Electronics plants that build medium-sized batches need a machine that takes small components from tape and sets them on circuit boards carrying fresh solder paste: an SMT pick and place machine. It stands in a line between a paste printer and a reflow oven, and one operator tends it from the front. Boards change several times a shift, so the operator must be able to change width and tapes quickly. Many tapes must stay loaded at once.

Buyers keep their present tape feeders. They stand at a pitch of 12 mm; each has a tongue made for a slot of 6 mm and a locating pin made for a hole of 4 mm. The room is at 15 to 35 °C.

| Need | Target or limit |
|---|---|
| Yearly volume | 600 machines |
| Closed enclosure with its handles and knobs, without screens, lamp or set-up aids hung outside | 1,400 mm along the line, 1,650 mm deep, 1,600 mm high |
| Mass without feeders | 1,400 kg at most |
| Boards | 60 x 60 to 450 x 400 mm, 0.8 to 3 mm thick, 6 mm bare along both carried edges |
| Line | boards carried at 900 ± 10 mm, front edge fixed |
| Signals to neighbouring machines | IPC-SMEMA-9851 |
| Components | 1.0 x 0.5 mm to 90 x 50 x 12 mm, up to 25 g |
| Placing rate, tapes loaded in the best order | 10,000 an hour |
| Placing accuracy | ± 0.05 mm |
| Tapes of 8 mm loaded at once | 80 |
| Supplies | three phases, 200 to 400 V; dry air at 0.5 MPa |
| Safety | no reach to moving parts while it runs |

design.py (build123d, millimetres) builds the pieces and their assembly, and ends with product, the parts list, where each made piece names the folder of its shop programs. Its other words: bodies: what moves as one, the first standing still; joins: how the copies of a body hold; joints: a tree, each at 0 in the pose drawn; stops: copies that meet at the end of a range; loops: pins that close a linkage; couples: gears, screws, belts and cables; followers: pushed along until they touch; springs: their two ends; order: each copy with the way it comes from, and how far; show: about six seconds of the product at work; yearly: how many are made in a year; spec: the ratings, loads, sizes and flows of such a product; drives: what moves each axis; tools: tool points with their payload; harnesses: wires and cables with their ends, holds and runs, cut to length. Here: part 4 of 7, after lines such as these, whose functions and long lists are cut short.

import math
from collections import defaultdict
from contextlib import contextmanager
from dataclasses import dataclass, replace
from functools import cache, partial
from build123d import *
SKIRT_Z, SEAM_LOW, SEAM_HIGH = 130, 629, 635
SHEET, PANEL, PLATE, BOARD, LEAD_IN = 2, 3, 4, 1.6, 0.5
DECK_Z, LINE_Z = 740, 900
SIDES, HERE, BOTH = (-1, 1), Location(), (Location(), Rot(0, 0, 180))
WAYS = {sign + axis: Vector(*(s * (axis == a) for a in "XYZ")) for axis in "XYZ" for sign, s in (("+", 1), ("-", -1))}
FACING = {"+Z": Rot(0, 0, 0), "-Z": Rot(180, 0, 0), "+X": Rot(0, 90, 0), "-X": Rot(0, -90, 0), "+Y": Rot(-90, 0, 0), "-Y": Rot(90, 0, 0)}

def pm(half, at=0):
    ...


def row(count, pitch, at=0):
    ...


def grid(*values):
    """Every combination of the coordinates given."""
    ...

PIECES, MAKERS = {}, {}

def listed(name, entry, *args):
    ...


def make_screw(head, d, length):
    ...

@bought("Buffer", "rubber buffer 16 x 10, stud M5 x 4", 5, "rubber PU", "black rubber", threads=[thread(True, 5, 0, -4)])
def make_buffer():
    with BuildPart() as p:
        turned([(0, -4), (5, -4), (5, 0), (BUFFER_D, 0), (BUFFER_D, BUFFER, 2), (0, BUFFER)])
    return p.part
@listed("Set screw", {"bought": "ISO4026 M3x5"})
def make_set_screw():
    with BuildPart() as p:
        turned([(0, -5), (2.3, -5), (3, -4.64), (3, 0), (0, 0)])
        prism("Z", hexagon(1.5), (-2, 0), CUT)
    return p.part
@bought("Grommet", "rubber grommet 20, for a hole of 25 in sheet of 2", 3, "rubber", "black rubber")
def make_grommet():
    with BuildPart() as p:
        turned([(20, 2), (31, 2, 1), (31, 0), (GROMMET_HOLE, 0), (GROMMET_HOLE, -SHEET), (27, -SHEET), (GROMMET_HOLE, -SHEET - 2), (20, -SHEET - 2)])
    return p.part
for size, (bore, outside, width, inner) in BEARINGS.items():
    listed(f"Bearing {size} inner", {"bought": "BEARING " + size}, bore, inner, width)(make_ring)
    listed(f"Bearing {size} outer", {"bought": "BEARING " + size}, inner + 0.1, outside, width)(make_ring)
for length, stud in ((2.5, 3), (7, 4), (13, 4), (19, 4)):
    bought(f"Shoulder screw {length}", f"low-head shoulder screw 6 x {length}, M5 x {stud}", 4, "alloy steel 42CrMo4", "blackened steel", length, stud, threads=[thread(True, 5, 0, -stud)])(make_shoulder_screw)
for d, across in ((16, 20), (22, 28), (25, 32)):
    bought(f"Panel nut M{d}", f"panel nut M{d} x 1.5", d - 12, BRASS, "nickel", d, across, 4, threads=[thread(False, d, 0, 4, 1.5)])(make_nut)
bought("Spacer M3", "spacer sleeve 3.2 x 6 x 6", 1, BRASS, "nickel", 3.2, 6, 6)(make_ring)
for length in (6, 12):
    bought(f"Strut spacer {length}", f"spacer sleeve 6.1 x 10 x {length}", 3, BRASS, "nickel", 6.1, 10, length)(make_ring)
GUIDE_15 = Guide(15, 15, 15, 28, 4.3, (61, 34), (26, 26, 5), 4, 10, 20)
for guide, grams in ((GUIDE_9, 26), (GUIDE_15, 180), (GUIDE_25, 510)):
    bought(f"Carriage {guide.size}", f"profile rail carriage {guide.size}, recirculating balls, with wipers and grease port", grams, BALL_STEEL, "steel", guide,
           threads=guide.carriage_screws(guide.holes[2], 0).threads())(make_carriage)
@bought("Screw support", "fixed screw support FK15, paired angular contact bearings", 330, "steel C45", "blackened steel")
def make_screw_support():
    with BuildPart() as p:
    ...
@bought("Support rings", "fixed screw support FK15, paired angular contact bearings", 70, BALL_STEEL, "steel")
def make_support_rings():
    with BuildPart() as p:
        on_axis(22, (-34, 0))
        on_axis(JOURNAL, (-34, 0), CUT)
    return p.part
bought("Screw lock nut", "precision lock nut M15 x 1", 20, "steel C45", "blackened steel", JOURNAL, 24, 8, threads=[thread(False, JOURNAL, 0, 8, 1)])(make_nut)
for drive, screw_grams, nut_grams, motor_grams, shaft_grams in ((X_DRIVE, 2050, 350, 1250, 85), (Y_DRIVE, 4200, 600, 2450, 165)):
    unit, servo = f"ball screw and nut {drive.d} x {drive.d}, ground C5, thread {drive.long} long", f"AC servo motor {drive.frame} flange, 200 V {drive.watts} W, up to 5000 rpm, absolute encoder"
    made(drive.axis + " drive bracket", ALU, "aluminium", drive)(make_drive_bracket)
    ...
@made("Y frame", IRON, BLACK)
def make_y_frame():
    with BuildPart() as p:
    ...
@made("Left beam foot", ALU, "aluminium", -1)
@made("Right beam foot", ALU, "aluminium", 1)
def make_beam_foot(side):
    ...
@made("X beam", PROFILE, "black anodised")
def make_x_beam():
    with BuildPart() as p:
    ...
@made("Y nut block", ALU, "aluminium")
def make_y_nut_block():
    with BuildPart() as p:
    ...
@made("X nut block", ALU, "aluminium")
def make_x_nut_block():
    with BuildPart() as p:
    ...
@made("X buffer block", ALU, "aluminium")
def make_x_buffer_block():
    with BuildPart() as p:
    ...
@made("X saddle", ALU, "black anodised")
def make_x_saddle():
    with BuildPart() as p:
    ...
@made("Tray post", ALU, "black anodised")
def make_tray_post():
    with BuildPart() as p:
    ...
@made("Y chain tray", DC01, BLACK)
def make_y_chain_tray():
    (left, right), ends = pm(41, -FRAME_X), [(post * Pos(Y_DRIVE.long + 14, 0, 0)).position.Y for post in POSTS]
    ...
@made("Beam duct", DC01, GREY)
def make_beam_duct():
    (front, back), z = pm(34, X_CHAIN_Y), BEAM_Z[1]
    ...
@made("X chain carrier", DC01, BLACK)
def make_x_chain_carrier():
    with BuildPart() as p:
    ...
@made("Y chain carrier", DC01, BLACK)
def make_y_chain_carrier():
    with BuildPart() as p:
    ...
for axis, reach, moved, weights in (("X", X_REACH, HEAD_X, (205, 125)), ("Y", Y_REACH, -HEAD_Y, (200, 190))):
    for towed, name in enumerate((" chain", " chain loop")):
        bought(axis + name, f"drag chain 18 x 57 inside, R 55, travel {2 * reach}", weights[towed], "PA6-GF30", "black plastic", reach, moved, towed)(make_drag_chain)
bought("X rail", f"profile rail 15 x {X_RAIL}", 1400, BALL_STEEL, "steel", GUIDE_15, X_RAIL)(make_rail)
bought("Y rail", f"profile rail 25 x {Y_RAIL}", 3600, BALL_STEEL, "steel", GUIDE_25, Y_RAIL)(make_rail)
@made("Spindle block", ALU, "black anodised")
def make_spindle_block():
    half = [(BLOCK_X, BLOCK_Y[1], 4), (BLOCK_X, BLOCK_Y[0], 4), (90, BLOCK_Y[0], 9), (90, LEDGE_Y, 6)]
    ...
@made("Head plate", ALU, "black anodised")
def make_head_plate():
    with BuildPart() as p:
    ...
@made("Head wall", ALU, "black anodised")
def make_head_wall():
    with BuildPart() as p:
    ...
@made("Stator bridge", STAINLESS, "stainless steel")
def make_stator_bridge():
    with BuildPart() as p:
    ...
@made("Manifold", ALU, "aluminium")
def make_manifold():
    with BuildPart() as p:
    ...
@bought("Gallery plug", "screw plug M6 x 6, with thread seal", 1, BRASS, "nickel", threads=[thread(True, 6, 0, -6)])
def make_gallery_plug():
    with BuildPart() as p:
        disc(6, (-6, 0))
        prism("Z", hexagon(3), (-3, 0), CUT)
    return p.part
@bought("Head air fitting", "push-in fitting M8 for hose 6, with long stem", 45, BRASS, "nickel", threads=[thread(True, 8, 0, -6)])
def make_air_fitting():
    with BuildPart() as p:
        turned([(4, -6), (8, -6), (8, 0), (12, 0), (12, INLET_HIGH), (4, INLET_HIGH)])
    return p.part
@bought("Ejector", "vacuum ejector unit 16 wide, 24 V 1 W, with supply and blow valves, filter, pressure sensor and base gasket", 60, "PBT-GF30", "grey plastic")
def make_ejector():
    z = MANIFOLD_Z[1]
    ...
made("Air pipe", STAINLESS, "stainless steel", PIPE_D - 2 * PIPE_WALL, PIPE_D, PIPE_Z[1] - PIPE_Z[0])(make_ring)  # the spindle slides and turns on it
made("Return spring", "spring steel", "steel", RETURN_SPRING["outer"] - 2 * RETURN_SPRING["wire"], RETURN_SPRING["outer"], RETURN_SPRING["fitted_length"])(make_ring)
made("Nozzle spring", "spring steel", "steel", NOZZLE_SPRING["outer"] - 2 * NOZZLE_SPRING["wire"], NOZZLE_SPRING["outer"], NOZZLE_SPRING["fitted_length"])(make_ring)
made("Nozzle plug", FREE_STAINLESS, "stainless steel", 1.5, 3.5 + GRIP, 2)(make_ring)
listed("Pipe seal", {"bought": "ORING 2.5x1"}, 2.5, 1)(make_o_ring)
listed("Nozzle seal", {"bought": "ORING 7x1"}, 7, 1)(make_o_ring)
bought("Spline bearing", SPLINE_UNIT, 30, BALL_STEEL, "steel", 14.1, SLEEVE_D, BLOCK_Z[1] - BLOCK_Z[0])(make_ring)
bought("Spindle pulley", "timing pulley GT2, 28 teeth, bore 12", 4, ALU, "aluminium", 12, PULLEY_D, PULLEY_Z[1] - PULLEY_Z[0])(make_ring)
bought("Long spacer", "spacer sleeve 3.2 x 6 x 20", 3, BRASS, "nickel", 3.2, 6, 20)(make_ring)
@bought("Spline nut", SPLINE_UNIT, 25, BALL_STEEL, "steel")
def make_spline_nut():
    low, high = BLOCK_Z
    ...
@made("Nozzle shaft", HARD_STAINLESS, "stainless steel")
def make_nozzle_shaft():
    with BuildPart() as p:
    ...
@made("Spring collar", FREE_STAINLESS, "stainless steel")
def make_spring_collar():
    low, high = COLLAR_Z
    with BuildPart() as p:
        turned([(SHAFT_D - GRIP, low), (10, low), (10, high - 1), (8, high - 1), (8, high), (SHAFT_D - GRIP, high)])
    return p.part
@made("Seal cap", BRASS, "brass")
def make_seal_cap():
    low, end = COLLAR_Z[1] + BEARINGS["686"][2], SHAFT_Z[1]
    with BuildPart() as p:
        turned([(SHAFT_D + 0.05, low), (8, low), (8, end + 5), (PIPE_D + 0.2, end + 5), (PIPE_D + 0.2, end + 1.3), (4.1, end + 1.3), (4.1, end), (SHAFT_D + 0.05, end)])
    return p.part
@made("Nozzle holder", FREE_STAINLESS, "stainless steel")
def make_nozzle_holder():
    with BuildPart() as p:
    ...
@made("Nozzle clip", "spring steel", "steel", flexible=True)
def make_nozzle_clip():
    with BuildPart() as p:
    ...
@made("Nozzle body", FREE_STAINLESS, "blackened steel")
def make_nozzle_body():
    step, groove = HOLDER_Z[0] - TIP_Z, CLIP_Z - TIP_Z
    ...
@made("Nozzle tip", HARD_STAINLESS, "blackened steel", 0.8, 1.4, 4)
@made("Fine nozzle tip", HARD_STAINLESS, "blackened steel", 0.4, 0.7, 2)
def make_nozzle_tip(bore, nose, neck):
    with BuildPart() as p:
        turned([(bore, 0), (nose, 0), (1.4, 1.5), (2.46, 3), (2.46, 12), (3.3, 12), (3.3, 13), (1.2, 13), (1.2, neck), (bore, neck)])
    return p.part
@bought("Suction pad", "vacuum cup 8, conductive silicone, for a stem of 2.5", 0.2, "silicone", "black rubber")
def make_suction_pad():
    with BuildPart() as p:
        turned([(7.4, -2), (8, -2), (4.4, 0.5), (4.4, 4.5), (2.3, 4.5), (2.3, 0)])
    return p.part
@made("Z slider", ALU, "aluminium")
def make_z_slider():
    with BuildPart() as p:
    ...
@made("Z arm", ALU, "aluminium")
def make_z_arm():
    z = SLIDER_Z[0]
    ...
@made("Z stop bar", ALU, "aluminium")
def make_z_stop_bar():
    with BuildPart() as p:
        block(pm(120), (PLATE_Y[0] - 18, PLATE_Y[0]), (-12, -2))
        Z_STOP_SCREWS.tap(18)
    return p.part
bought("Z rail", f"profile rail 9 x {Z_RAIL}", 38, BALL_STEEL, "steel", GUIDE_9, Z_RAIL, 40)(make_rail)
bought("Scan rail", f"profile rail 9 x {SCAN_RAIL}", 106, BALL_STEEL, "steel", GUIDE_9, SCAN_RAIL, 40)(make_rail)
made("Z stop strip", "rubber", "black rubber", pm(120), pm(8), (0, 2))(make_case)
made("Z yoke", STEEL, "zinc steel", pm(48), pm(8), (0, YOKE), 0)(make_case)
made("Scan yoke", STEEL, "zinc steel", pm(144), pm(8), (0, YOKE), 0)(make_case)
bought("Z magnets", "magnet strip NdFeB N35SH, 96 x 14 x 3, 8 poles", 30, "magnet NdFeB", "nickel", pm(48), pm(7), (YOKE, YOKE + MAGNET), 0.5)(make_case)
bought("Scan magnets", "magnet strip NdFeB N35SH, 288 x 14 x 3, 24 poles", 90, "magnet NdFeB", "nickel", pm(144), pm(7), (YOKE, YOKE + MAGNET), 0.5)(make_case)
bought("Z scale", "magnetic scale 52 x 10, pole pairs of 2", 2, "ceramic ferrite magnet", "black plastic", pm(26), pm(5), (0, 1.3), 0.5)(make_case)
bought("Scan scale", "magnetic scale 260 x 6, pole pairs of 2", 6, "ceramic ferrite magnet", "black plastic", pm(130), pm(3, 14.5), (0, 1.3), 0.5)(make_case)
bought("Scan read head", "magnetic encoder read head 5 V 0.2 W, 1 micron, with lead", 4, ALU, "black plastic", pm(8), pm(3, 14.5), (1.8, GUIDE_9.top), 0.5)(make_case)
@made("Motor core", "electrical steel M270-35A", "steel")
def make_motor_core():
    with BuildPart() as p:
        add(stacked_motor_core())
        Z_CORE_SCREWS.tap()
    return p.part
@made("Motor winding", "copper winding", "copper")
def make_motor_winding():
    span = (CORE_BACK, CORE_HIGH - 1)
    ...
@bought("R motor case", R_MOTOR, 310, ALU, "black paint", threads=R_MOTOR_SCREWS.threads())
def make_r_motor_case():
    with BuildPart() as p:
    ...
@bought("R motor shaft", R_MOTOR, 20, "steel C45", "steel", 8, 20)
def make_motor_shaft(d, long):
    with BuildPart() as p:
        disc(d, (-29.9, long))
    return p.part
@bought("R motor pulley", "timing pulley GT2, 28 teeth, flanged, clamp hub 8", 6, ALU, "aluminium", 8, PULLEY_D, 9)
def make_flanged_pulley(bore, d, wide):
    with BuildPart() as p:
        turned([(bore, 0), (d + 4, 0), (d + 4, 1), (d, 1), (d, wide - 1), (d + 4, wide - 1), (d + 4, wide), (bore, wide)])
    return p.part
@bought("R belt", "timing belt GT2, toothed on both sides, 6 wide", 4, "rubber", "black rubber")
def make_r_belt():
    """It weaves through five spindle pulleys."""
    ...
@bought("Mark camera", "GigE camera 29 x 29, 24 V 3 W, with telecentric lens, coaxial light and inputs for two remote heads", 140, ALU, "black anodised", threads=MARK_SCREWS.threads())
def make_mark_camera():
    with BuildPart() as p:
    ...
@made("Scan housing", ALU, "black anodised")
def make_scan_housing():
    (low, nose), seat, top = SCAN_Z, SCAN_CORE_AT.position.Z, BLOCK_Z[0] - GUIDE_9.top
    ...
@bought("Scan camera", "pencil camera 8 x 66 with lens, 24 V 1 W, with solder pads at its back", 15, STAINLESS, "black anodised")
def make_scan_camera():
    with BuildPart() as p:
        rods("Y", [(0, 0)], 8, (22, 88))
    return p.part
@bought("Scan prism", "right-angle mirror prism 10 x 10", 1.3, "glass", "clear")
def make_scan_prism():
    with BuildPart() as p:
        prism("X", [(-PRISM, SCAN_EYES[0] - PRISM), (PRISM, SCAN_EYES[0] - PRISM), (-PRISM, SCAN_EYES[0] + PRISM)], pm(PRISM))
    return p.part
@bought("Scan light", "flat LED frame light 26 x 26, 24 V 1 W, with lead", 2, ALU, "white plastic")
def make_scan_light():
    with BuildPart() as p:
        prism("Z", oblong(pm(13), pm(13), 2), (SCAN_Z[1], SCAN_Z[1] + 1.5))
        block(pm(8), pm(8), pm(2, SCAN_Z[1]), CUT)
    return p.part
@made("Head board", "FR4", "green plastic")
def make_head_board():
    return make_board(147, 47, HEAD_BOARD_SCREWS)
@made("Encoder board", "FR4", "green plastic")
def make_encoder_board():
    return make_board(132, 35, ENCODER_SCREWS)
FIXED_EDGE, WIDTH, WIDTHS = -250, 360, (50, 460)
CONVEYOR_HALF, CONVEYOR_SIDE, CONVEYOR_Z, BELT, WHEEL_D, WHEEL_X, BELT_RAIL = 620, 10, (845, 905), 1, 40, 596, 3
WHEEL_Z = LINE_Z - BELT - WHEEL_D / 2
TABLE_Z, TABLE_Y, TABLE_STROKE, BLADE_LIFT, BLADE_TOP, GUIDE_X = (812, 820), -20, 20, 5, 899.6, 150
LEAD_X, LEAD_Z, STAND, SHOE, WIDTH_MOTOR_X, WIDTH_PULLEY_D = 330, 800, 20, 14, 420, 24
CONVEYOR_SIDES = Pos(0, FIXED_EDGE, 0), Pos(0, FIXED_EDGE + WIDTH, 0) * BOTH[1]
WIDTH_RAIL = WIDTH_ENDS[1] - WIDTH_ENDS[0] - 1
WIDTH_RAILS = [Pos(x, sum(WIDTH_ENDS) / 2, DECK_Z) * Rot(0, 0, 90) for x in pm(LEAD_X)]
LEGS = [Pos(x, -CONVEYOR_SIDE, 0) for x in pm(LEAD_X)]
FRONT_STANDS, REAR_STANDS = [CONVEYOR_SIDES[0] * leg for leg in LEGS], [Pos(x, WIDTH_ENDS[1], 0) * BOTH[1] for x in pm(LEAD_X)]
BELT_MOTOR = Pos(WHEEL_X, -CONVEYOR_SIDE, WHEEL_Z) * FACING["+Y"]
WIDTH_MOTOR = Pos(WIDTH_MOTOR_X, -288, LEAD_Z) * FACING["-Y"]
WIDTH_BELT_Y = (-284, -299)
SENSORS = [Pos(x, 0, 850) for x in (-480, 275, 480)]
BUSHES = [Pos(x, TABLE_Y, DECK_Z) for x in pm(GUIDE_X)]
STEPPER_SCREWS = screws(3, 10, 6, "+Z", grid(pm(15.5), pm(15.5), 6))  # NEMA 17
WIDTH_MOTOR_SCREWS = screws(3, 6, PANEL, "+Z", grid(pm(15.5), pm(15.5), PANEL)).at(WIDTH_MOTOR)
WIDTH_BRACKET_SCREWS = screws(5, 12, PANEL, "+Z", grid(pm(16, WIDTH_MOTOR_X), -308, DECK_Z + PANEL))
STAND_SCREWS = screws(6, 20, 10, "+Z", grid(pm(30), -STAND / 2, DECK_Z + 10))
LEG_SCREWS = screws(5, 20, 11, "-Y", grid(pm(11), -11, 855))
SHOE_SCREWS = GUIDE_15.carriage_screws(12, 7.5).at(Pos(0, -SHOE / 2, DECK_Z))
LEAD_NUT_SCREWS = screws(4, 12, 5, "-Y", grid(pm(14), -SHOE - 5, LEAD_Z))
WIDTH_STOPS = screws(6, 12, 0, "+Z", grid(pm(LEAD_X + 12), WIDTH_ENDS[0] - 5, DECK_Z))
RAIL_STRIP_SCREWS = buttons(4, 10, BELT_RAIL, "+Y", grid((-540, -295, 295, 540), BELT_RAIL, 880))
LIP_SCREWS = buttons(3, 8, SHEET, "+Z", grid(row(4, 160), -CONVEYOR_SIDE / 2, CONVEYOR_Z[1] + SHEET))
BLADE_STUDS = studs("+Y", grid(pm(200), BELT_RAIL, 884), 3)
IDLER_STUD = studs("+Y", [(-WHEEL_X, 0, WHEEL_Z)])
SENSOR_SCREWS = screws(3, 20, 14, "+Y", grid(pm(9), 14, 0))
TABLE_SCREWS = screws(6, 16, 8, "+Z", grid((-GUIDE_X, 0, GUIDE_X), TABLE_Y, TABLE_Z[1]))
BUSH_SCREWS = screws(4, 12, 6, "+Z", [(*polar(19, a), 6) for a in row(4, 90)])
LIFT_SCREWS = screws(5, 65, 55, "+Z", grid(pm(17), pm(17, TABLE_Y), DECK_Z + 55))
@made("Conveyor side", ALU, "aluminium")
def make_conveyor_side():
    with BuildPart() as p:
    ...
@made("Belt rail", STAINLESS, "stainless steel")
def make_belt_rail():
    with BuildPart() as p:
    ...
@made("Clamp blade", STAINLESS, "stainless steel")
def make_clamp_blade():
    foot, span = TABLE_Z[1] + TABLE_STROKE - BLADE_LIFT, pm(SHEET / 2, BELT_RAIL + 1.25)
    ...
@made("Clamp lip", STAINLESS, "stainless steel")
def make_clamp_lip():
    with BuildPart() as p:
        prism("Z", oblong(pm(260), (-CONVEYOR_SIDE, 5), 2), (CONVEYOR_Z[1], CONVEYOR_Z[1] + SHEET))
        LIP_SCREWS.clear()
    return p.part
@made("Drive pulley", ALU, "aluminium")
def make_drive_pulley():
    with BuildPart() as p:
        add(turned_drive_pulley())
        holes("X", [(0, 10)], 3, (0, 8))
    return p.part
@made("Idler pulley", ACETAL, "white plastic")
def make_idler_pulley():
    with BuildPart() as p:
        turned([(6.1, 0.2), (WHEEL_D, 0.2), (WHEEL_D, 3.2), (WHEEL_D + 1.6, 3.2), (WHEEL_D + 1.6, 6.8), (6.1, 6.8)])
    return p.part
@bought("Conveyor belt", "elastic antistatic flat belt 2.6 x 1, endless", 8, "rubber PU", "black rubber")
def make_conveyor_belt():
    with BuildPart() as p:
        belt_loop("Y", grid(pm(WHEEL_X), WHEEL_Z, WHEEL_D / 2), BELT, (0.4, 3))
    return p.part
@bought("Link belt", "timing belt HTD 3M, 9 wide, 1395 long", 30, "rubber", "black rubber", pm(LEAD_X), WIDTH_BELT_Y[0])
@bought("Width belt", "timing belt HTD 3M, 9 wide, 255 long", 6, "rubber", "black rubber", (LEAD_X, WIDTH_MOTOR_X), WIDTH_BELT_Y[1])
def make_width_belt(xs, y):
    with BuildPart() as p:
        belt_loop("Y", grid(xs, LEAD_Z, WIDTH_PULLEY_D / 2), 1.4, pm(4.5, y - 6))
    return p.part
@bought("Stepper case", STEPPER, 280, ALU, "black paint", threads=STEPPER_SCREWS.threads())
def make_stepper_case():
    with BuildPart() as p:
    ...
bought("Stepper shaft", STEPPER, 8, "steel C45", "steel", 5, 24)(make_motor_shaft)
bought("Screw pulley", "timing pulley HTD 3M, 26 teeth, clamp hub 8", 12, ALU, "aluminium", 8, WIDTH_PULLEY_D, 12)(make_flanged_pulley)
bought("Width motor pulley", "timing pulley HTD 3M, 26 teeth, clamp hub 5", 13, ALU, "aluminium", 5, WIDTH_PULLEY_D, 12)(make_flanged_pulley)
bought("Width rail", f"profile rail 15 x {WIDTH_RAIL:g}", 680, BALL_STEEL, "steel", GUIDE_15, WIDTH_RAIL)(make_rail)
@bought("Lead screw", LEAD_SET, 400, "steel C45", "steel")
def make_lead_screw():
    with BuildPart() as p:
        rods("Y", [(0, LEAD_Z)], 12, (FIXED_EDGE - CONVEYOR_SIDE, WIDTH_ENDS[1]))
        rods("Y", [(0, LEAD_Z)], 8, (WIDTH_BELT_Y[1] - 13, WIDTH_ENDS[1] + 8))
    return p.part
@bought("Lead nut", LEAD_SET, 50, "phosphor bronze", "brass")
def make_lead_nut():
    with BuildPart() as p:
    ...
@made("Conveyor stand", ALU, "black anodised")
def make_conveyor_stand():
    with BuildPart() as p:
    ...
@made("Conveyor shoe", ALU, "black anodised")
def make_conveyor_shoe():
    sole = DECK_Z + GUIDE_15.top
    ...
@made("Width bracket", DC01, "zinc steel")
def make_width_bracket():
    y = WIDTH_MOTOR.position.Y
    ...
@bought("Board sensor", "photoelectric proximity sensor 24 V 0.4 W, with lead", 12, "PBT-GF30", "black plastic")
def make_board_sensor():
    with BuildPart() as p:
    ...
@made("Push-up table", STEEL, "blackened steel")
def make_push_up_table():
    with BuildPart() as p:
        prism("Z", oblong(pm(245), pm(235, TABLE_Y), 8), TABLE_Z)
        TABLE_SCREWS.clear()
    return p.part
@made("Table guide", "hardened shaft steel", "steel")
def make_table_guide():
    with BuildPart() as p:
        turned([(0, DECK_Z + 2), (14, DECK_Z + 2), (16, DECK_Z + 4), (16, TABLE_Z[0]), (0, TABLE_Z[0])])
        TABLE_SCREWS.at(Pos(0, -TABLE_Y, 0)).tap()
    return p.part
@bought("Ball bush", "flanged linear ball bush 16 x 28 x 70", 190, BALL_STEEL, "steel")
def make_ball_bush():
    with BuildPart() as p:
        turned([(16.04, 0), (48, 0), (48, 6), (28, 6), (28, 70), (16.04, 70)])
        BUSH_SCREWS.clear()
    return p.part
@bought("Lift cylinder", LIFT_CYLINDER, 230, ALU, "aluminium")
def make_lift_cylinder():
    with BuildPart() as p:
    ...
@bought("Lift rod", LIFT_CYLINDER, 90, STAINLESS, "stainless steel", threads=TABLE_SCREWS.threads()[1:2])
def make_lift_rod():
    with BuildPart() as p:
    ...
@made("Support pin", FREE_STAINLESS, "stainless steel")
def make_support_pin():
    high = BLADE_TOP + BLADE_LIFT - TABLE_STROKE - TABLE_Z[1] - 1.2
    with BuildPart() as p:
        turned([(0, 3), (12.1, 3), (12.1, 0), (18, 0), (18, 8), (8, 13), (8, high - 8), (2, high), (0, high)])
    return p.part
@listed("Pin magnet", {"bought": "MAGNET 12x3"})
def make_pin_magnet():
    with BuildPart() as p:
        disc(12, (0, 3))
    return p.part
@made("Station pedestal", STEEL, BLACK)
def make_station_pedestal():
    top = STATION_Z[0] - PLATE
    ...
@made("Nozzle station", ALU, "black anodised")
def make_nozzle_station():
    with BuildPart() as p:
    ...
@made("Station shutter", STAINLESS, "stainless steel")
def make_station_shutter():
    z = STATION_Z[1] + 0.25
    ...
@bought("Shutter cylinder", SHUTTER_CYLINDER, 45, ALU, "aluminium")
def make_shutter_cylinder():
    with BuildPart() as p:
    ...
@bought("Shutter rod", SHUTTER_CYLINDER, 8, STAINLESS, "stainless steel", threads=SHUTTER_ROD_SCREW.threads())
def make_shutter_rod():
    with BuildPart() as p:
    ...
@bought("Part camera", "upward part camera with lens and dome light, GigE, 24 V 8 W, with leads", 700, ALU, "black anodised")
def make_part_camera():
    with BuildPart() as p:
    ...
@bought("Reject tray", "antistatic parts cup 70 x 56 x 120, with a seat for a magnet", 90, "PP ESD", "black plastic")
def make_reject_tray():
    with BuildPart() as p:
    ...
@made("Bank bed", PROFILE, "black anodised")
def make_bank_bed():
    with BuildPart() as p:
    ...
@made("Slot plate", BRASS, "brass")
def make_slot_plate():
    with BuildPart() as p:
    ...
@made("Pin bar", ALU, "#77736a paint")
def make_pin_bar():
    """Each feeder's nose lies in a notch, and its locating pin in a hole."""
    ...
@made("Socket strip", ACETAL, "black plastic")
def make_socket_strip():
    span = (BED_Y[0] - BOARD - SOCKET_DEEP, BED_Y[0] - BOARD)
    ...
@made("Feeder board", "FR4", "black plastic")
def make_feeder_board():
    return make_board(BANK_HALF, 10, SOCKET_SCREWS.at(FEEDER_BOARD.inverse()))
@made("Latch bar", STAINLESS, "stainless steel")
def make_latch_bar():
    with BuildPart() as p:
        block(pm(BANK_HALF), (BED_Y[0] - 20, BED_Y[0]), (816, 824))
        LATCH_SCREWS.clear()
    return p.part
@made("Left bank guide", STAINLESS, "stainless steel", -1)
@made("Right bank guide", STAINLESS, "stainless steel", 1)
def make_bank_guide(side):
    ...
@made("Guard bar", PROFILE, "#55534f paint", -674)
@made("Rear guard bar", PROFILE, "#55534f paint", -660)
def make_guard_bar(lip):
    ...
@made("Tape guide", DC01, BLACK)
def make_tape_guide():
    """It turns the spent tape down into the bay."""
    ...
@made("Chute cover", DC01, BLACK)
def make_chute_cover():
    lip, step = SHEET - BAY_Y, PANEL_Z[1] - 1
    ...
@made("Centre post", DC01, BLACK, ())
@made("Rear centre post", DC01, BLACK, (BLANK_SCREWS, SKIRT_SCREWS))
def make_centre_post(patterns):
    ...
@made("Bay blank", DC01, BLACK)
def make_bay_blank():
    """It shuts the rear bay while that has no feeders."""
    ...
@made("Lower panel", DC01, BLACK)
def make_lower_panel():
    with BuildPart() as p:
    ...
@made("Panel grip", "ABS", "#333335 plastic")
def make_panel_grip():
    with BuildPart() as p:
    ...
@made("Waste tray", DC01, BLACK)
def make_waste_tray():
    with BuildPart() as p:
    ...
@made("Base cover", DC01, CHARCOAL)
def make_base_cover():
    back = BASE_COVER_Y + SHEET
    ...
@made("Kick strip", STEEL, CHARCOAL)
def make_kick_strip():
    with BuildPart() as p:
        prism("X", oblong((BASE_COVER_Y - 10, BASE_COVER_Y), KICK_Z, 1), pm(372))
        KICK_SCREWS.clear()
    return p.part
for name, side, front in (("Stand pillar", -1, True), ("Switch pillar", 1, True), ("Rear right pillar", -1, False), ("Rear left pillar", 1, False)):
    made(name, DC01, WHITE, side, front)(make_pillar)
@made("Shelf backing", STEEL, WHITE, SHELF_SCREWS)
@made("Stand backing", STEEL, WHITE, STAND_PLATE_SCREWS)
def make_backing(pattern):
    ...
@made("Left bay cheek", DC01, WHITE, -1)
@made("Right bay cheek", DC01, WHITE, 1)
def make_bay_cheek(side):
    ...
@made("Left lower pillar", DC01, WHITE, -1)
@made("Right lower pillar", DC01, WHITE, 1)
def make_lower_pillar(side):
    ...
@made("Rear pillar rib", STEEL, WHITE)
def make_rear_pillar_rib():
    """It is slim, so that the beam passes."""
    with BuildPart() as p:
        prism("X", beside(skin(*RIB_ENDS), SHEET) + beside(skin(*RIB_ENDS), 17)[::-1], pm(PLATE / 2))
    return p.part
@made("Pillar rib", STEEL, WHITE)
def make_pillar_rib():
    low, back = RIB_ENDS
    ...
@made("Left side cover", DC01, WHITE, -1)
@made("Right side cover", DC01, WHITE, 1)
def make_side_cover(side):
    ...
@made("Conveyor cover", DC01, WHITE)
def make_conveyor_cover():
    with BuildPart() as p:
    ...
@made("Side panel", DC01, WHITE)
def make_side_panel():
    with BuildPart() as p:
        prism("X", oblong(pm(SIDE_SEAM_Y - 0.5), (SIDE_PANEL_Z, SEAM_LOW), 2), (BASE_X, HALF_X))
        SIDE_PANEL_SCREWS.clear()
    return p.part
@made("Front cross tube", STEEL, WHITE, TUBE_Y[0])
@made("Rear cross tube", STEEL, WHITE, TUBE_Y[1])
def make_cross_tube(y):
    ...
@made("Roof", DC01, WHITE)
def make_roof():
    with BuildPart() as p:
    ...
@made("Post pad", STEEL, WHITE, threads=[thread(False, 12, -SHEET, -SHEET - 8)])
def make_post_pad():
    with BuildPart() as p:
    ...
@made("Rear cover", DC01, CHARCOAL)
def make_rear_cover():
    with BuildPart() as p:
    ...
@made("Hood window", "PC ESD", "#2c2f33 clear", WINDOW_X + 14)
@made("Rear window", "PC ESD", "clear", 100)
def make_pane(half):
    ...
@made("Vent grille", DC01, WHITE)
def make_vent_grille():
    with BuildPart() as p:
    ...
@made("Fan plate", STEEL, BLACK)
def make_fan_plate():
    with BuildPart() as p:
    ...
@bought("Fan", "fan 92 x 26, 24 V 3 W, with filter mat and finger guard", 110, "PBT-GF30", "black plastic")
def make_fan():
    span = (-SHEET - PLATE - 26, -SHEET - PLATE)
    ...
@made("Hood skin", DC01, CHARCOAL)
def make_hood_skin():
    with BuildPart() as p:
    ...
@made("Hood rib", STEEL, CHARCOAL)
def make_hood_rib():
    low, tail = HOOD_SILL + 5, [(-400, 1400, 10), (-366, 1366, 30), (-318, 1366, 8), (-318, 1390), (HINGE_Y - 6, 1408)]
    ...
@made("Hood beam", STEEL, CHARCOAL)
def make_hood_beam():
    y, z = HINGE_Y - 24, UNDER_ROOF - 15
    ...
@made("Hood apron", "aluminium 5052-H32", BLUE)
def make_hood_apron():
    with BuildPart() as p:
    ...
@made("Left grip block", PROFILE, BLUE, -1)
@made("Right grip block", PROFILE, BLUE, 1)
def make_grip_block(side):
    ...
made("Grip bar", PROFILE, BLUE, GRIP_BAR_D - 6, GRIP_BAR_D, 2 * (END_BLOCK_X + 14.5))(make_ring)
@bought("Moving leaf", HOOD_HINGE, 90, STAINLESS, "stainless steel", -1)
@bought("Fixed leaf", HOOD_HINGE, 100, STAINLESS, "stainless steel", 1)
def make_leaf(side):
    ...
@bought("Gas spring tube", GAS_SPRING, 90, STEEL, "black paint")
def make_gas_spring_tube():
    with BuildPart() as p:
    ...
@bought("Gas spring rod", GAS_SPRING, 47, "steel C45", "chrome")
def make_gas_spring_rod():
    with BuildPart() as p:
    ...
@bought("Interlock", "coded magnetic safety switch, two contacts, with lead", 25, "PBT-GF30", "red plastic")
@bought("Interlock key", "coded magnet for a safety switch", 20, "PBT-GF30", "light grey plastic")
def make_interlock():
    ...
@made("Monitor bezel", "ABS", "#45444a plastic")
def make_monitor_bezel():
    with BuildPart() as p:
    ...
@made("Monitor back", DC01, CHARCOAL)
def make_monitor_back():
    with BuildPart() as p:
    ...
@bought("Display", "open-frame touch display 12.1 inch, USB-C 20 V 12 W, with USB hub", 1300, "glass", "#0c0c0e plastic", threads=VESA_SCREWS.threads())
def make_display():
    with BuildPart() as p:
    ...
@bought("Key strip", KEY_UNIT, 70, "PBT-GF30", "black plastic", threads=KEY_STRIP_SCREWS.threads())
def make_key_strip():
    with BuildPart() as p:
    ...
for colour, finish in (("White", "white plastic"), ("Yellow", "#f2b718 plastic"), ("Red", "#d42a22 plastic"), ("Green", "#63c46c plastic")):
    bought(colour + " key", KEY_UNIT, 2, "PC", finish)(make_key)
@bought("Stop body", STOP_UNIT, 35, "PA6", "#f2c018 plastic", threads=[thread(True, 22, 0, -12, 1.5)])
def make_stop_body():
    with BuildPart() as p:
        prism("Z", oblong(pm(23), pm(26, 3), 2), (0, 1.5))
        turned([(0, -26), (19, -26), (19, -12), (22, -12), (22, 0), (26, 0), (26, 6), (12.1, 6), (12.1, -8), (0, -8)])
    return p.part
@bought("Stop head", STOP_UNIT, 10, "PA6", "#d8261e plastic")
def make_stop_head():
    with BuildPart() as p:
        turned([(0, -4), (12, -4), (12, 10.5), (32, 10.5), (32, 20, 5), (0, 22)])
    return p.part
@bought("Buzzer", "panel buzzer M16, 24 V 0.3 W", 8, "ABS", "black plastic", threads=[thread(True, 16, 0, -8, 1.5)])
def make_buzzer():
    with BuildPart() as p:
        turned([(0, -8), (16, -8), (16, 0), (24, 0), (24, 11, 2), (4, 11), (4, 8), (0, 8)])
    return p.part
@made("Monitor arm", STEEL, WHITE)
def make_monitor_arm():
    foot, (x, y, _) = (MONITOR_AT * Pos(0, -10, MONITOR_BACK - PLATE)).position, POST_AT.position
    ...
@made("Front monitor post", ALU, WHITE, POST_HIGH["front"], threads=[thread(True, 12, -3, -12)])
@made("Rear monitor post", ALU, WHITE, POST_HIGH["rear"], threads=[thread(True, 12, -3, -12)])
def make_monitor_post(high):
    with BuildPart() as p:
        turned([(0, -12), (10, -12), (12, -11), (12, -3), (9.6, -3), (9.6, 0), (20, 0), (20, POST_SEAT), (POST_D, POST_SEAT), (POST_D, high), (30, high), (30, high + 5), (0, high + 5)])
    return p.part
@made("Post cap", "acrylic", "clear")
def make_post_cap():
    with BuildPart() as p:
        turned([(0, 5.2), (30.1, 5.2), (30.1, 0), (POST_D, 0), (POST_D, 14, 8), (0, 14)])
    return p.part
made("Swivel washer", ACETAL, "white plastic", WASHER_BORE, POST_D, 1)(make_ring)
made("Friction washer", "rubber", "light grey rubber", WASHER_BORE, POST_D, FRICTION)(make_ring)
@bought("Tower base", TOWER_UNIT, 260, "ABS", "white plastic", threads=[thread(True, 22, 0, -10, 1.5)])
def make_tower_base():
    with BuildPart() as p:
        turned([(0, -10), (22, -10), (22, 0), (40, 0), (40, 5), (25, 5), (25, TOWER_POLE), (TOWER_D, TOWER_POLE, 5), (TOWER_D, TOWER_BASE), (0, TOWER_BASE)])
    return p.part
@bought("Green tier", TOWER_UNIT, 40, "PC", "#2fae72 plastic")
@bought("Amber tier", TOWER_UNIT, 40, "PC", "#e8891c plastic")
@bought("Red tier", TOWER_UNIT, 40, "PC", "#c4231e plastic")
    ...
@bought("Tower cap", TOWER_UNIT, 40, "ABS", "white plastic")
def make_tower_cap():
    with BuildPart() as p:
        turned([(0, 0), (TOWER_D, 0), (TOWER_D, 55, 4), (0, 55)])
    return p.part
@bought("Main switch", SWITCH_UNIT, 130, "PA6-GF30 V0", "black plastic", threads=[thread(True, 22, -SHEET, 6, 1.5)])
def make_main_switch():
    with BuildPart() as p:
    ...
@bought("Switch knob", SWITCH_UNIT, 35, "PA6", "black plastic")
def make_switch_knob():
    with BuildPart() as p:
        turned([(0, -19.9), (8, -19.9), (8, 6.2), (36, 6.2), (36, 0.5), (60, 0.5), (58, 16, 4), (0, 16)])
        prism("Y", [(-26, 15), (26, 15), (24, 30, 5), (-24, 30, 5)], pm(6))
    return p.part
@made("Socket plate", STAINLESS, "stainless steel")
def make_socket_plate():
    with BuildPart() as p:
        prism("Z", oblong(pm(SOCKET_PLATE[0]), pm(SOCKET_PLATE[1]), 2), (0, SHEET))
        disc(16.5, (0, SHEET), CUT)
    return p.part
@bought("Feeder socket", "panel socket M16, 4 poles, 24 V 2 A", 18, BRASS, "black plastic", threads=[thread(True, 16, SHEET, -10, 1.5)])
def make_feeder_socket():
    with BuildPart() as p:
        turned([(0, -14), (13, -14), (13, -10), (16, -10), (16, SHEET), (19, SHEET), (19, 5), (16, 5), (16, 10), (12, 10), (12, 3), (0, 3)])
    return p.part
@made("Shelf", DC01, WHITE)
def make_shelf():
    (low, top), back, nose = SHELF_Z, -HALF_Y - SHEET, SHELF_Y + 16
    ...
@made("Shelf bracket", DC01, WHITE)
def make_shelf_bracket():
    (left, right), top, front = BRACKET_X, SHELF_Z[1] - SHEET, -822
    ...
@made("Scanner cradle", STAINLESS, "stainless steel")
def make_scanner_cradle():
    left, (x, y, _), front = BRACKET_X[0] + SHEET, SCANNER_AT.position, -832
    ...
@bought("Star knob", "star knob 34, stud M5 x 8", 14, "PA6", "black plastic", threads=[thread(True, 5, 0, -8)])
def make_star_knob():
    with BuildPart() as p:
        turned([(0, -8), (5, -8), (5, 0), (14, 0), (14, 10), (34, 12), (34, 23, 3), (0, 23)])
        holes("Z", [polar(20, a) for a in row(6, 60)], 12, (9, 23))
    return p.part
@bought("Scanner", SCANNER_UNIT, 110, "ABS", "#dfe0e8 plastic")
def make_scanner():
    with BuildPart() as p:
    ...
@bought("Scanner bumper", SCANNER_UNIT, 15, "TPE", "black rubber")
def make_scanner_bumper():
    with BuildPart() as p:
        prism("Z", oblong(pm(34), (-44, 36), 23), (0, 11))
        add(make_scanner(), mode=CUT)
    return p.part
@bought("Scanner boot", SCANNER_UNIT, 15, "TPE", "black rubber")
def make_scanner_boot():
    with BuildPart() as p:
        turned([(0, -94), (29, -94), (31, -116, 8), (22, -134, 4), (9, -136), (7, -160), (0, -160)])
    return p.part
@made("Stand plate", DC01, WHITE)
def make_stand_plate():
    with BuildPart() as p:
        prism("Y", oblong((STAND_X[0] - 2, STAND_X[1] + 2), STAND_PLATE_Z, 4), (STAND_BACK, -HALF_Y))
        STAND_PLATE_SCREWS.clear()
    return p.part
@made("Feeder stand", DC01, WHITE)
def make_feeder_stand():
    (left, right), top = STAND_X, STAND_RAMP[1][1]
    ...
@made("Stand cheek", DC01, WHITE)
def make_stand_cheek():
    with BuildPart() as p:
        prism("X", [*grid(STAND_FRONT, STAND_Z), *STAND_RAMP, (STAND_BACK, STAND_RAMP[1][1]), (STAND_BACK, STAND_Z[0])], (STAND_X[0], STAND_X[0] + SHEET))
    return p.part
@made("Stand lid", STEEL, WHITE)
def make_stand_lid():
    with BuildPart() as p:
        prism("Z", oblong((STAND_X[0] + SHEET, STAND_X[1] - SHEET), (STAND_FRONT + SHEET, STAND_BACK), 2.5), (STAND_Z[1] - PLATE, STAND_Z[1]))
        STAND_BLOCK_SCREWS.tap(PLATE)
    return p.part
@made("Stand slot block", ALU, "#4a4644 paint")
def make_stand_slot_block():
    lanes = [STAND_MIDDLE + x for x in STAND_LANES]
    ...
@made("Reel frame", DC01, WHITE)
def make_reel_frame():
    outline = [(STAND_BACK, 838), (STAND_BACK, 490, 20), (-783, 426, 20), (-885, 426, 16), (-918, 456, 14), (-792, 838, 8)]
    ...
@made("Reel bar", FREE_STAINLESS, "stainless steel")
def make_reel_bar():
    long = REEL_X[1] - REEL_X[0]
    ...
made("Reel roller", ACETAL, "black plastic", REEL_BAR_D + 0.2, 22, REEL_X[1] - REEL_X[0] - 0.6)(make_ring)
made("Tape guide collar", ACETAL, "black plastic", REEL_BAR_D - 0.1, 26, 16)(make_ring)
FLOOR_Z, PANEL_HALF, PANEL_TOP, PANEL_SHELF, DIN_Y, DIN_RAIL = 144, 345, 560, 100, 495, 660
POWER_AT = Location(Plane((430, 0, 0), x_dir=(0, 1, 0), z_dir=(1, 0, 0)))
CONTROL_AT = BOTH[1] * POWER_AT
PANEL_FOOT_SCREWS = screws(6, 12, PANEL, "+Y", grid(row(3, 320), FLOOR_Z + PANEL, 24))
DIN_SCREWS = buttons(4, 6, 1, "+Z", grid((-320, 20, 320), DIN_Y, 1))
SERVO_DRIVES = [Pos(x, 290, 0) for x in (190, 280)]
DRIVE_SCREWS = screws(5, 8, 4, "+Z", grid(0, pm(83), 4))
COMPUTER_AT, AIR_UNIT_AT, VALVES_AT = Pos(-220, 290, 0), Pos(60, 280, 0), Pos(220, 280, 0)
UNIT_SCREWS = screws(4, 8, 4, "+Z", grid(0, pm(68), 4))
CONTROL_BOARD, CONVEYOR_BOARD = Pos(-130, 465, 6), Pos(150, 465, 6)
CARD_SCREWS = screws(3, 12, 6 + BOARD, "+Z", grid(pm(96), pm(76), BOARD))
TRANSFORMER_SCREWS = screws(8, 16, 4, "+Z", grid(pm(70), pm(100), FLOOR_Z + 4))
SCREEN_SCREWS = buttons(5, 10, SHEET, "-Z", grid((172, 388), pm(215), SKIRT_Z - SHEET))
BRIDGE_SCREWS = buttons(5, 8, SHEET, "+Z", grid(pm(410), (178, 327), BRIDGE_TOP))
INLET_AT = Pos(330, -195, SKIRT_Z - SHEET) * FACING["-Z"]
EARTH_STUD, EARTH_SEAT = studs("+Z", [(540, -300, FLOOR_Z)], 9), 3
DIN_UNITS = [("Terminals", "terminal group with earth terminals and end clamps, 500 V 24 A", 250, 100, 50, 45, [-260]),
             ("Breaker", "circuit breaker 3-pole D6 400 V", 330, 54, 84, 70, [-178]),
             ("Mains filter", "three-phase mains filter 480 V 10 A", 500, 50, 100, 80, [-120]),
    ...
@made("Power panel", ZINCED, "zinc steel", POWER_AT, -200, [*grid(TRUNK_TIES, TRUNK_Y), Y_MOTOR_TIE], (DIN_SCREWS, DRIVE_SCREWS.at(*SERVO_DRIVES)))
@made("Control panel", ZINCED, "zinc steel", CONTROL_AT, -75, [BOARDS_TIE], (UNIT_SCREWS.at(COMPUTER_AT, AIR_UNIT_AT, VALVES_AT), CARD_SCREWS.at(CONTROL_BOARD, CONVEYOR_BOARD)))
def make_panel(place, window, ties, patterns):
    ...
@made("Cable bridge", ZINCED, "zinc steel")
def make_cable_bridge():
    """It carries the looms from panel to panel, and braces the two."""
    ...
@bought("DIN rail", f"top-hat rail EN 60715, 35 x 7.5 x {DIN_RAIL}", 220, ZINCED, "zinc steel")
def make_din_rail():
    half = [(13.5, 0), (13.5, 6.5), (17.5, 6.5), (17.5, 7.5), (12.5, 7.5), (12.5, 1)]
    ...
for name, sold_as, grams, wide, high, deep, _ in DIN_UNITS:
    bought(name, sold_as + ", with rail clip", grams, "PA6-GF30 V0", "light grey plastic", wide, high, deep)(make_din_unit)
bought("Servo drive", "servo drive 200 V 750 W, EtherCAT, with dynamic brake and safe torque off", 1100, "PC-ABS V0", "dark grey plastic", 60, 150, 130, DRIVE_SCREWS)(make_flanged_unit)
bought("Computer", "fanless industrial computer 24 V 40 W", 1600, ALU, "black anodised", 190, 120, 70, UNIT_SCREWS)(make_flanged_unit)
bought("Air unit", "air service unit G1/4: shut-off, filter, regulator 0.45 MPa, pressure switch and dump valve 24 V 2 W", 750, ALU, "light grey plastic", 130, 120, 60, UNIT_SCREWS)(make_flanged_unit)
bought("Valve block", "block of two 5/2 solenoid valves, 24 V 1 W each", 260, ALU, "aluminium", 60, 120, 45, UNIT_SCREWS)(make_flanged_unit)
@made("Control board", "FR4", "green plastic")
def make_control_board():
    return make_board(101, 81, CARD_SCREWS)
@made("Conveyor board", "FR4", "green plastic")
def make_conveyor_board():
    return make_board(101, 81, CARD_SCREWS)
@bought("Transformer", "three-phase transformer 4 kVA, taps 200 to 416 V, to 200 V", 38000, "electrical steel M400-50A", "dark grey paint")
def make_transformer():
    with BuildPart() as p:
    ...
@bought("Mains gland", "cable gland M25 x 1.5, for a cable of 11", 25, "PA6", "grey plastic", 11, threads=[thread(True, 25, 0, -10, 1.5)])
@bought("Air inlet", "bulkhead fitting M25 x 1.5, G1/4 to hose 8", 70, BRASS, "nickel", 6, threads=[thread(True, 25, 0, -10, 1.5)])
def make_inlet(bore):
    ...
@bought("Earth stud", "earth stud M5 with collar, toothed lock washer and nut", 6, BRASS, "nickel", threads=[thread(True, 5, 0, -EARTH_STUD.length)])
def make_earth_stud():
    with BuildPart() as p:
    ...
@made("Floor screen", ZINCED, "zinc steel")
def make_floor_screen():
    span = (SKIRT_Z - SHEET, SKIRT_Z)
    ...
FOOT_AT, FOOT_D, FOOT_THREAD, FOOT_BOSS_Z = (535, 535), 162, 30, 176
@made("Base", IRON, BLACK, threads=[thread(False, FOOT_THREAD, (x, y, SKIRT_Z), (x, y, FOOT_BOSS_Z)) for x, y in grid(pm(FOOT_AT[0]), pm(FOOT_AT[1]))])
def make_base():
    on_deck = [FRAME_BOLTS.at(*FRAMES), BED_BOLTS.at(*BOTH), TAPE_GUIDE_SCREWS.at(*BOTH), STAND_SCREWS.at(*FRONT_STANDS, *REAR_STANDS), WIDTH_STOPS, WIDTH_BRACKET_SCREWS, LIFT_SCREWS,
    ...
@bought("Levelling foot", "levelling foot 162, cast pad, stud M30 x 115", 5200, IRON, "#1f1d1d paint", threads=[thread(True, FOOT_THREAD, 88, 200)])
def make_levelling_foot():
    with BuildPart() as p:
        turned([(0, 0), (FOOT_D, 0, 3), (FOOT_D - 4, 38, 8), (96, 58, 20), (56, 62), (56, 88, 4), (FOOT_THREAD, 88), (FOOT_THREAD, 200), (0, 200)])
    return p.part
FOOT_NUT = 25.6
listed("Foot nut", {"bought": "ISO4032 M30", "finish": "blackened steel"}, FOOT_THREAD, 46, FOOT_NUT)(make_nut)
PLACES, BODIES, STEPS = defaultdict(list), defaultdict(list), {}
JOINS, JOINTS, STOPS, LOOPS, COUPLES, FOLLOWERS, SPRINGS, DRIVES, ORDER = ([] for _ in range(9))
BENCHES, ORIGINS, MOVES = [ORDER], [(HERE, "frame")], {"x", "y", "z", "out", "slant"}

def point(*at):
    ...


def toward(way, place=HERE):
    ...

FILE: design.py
def last(name):
    return f"{name}-{len(PLACES[name])}" if name in PIECES else name


@contextmanager
def within(place=HERE, body=None):
    """What is fitted here counts from this origin, and moves with this body."""
    ORIGINS.append((ORIGINS[-1][0] * place, body or ORIGINS[-1][1]))
    yield
    ORIGINS.pop()


def way_out(moves, place=HERE):
    """x, y, z: moves from a piece's place outward, in turn; out: along its own axis; slant: along a vector."""
    return [toward((0, 0, by), place) if way == "out" else toward(by if way == "slant" else tuple(WAYS["+" + way.upper()] * by)) for way, by in moves.items() if way in MOVES]


def put(copies, path):
    BENCHES[-1].append({"put": copies, **({"path": path} if path else {})})
    STEPS.update(dict.fromkeys(copies, (BENCHES[-1], BENCHES[-1][-1])))


@contextmanager
def bench(name, **moves):
    """A group that is built aside, and then put in."""
    BENCHES.append([])
    yield
    steps = BENCHES.pop()
    BENCHES[-1].append({"group": name, "steps": steps})
    put(["@" + name], way_out(moves))


@contextmanager
def unit(**moves):
    """The parts of a bought unit go in together."""
    BENCHES.append([])
    yield
    steps = BENCHES.pop()
    put([copy for step in steps for copy in step["put"]], way_out(moves))


def fit(name, *places, body=None, **how):
    """Places copies. Besides the moves, how names joins: press="Shaft" joins each to the last shaft fitted."""
    steps = defaultdict(list)
    for place in places or [HERE]:
        PLACES[name].append(ORIGINS[-1][0] * place)
        BODIES[body or ORIGINS[-1][1]].append(last(name))
        steps[tuple(map(tuple, way_out(how, place)))].append(last(name))
        for kind in sorted(how.keys() - MOVES):
            JOINS.extend([last(name), last(other), kind] for other in ([how[kind]] if isinstance(how[kind], str) else how[kind]))
    for path, copies in steps.items():
        put(copies, [list(move) for move in path])
    return last(name)


def lay(name, place=HERE):
    fit(name, place)
    BENCHES[-1][-1]["in_place"] = "wound"
    return last(name)


def screw(*patterns, **moves):
    for pattern in patterns:
        size = f"M{pattern.d}x{pattern.length}"
        name, standard = f"{pattern.head} screw {size}", {"Cap": "ISO4762", "Button": "ISO7380"}[pattern.head]
        listed(name, {"bought": f"{standard} {size}"}, pattern.head, pattern.d, pattern.length)(make_screw)
        fit(name, *pattern.seats, out=pattern.length + 1, **moves)


def joint(name, kind, at, way, span=None, on=None, **more):
    """It moves the body of its own name."""
    JOINTS.append({"name": name, "type": kind, "on": on or ORIGINS[-1][1], "moves": name, "at": point(*at), "axis": toward(way), **({"range": list(span)} if span else {}), **more})


def stop(name, at, *between):
    STOPS.append({"joint": name, "at": at, "between": [last(copy) for copy in between]})


def driven(name, by, rated, peak, speed):
    DRIVES.append({"joint": name, "by": [last(copy) for copy in by], "rated": rated, "peak": peak, "speed": speed, "brake": False})


def couple(follows, drive, between, **more):
    COUPLES.append({"follows": follows, "drive": drive, "between": [last(copy) for copy in between], **more})


def fit_bearing(size, place, seat, body, **moves):
    with unit(**moves):
        fit(f"Bearing {size} outer", place, press=seat)
        return fit(f"Bearing {size} inner", place, body=body)


def fit_board(name, place, pattern, spacer="Spacer M3"):
    with within(place):
        fit(spacer, *(seat * Pos(0, 0, -pattern.grip) for seat in pattern.seats), z=30)
        fit(name, z=30)
        screw(pattern)


def fit_base():
    fit("Base")
    for k, (x, y) in enumerate(grid(pm(FOOT_AT[0]), pm(FOOT_AT[1])), 1):
        with within(Pos(x, y, 0)), bench(f"foot {k}", z=-80):
            fit("Levelling foot")
            fit("Foot nut", Pos(0, 0, SKIRT_Z - FOOT_NUT), z=100)
    for turn, inlet in zip(BOTH, ("Mains gland", "Air inlet")):
        with within(turn):
            with bench(inlet.lower(), z=-20):
                fit("Floor screen")
                fit(inlet, INLET_AT, out=15)
                fit("Panel nut M25", INLET_AT * Pos(0, 0, -SHEET - 4), out=-15)
            screw(SCREEN_SCREWS)
    fit("Transformer", z=60, x=750)
    screw(TRANSFORMER_SCREWS, z=300, x=750)
    fit("Earth stud", *EARTH_STUD.seats, z=100, x=200)
    with within(POWER_AT):
        fit("Power panel", y=60, z=310)
        screw(PANEL_FOOT_SCREWS, y=70, z=220)
        with bench("switchgear", z=220):
            fit("DIN rail")
            for name, *_, xs in DIN_UNITS:
                for x in xs:
                    fit(name, Pos(x, DIN_Y, 0), x=DIN_RAIL, clamp="DIN rail")
        fit("Servo drive", *SERVO_DRIVES, z=220)
        screw(DIN_SCREWS, DRIVE_SCREWS.at(*SERVO_DRIVES), z=220)
    with within(CONTROL_AT):
        fit("Control panel", y=60, z=310)
        screw(PANEL_FOOT_SCREWS, y=70, z=220)
        for name, place in (("Computer", COMPUTER_AT), ("Air unit", AIR_UNIT_AT), ("Valve block", VALVES_AT)):
            fit(name, place, z=220)
            screw(UNIT_SCREWS.at(place), z=220)
        fit_board("Control board", CONTROL_BOARD, CARD_SCREWS)
        fit_board("Conveyor board", CONVEYOR_BOARD, CARD_SCREWS)
    fit("Cable bridge", z=30, x=1080)
    screw(BRIDGE_SCREWS, z=20, x=1080)


def fit_table():
    with unit(z=20):
        fit("Lift cylinder")
        fit("Lift rod", body="table")
    fit("Ball bush", *BUSHES, z=20)
    screw(LIFT_SCREWS, BUSH_SCREWS.at(*BUSHES))
    joint("table", "slide", (0, TABLE_Y, TABLE_Z[0]), "+Z", (0, TABLE_STROKE))
    for at in (0, TABLE_STROKE):
        stop("table", at, "Lift rod", "Lift cylinder")
    driven("table", ("Lift cylinder", "Lift rod"), 360, 360, 100)
    with within(body="table"):
        fit("Table guide", *(Pos(x, TABLE_Y, 0) for x in pm(GUIDE_X)), z=80)
        fit("Push-up table", z=20)
        screw(TABLE_SCREWS)
        for k, x in enumerate(row(4, 100), 1):
            with within(Pos(x, FIXED_EDGE + WIDTHS[0] / 2, TABLE_Z[1])), bench(f"support pin {k}", z=20):
                fit("Support pin")
                fit("Pin magnet", z=-10, glue="Support pin", magnet="Push-up table")


def fit_stepper(place, body):
    with within(place):
        with unit(z=-30):
            fit("Stepper case")
            fit("Stepper shaft", body=body)
        joint(body, "hinge", (0, 0, 0), "+Z")


def fit_conveyor_side(side):
    drive, idler, blade = (f"{side} {what}" for what in ("belt", "idler", "blade"))
    with bench(f"{side} conveyor side", y=10, z=120):
        fit("Conveyor side")
        fit("Belt rail", y=10)
        screw(RAIL_STRIP_SCREWS)
        fit_stepper(BELT_MOTOR, drive)
        screw(STEPPER_SCREWS.at(BELT_MOTOR))
        with within(BELT_MOTOR * Pos(0, 0, CONVEYOR_SIDE), drive):
            fit("Drive pulley", z=20)
            fit("Set screw", Pos(7.5, 0, 10) * FACING["+X"], out=10)
        fit("Idler pulley", *IDLER_STUD.seats, body=idler, out=10)
        fit("Shoulder screw 7", *IDLER_STUD.seats, out=15)
        belt = lay("Conveyor belt")
        fit("Clamp blade", body=blade, y=10)
        fit("Shoulder screw 2.5", *BLADE_STUDS.seats, out=10)
        fit("Clamp lip", z=10)
        screw(LIP_SCREWS)
        if side == "front":
            fit("Board sensor", *SENSORS, y=10)
            screw(SENSOR_SCREWS.at(*SENSORS))
    screw(LEG_SCREWS.at(*LEGS), y=-12, z=80)
    driven(drive, ("Stepper case", "Stepper shaft"), 0.3, 0.4, 1300)
    joint(idler, "hinge", (-WHEEL_X, 0, WHEEL_Z), "+Y")
    couple(idler, drive, ("Idler pulley", "Drive pulley"), belt=belt)
    joint(blade, "slide", (0, BELT_RAIL, LINE_Z), "+Z", (0, BLADE_LIFT))
    for at in (0, BLADE_LIFT):
        stop(blade, at, "Clamp blade", "Shoulder screw 2.5")
    FOLLOWERS.append({"joint": blade, "between": [last("Clamp blade"), last("Push-up table")], "toward": -1})


def fit_conveyor():
    fit("Width rail", *WIDTH_RAILS, z=10)
    screw(GUIDE_15.rail_screws(WIDTH_RAIL).at(*WIDTH_RAILS), WIDTH_STOPS)
    joint("width", "slide", (0, FIXED_EDGE + WIDTH, LEAD_Z), "+Y", [w - WIDTH for w in WIDTHS])
    pulleys = []
    for side, x, front, rear, leg in zip(("left", "right"), pm(LEAD_X), FRONT_STANDS, REAR_STANDS, LEGS[::-1]):
        lead, shoe = f"{side} lead screw", CONVEYOR_SIDES[1] * leg
        with within(shoe, "width"):
            fit("Carriage 15", Pos(0, -SHOE / 2, DECK_Z) * Rot(0, 0, 90), y=-170)
            fit("Conveyor shoe", z=20)
            screw(SHOE_SCREWS)
        for end, stand in (("front", front), ("rear", rear)):
            with within(stand):
                with bench(f"{end} {side} stand", y=-20):
                    fit("Conveyor stand")
                    ring = fit_bearing("608", Pos(0, 0, LEAD_Z) * FACING["-Y"], "Conveyor stand", lead, y=15)
                screw(STAND_SCREWS)
            if end == "front":
                with unit(y=470):
                    fit("Lead screw", Pos(x, 0, 0), body=lead)
                    fit("Lead nut", shoe, body="width")
            JOINS.append([ring, last("Lead screw"), "press"])
        with within(shoe, "width"):
            screw(LEAD_NUT_SCREWS)
        pulleys.append(fit("Screw pulley", Pos(x, WIDTH_BELT_Y[0], LEAD_Z) * FACING["-Y"], body=lead, out=35, clamp="Lead screw"))
        joint(lead, "hinge", (x, FIXED_EDGE, LEAD_Z), "+Y")
    stop("width", WIDTHS[0] - WIDTH, "Carriage 15", "Cap screw M6x12")
    stop("width", WIDTHS[1] - WIDTH, "Carriage 15", "Conveyor stand")
    couple("right lead screw", "width", ("Lead screw", "Lead nut"), ratio=-120, unit=True)
    couple("left lead screw", "right lead screw", pulleys, belt=lay("Link belt"))
    fit("Screw pulley", Pos(LEAD_X, WIDTH_BELT_Y[1], LEAD_Z) * FACING["-Y"], body="right lead screw", out=20, clamp="Lead screw")
    fit("Width bracket", z=20)
    screw(WIDTH_BRACKET_SCREWS)
    fit_stepper(WIDTH_MOTOR, "width motor")
    screw(WIDTH_MOTOR_SCREWS)
    fit("Width motor pulley", Pos(WIDTH_MOTOR_X, WIDTH_BELT_Y[1], LEAD_Z) * FACING["-Y"], body="width motor", out=20, clamp="Stepper shaft")
    couple("width motor", "right lead screw", ("Width motor pulley", "Screw pulley"), belt=lay("Width belt"))
    driven("width", ("Stepper case", "Stepper shaft"), 180, 250, 30)
    for side, place, body in zip(("front", "rear"), CONVEYOR_SIDES, ("frame", "width")):
        with within(place, body):
            fit_conveyor_side(side)
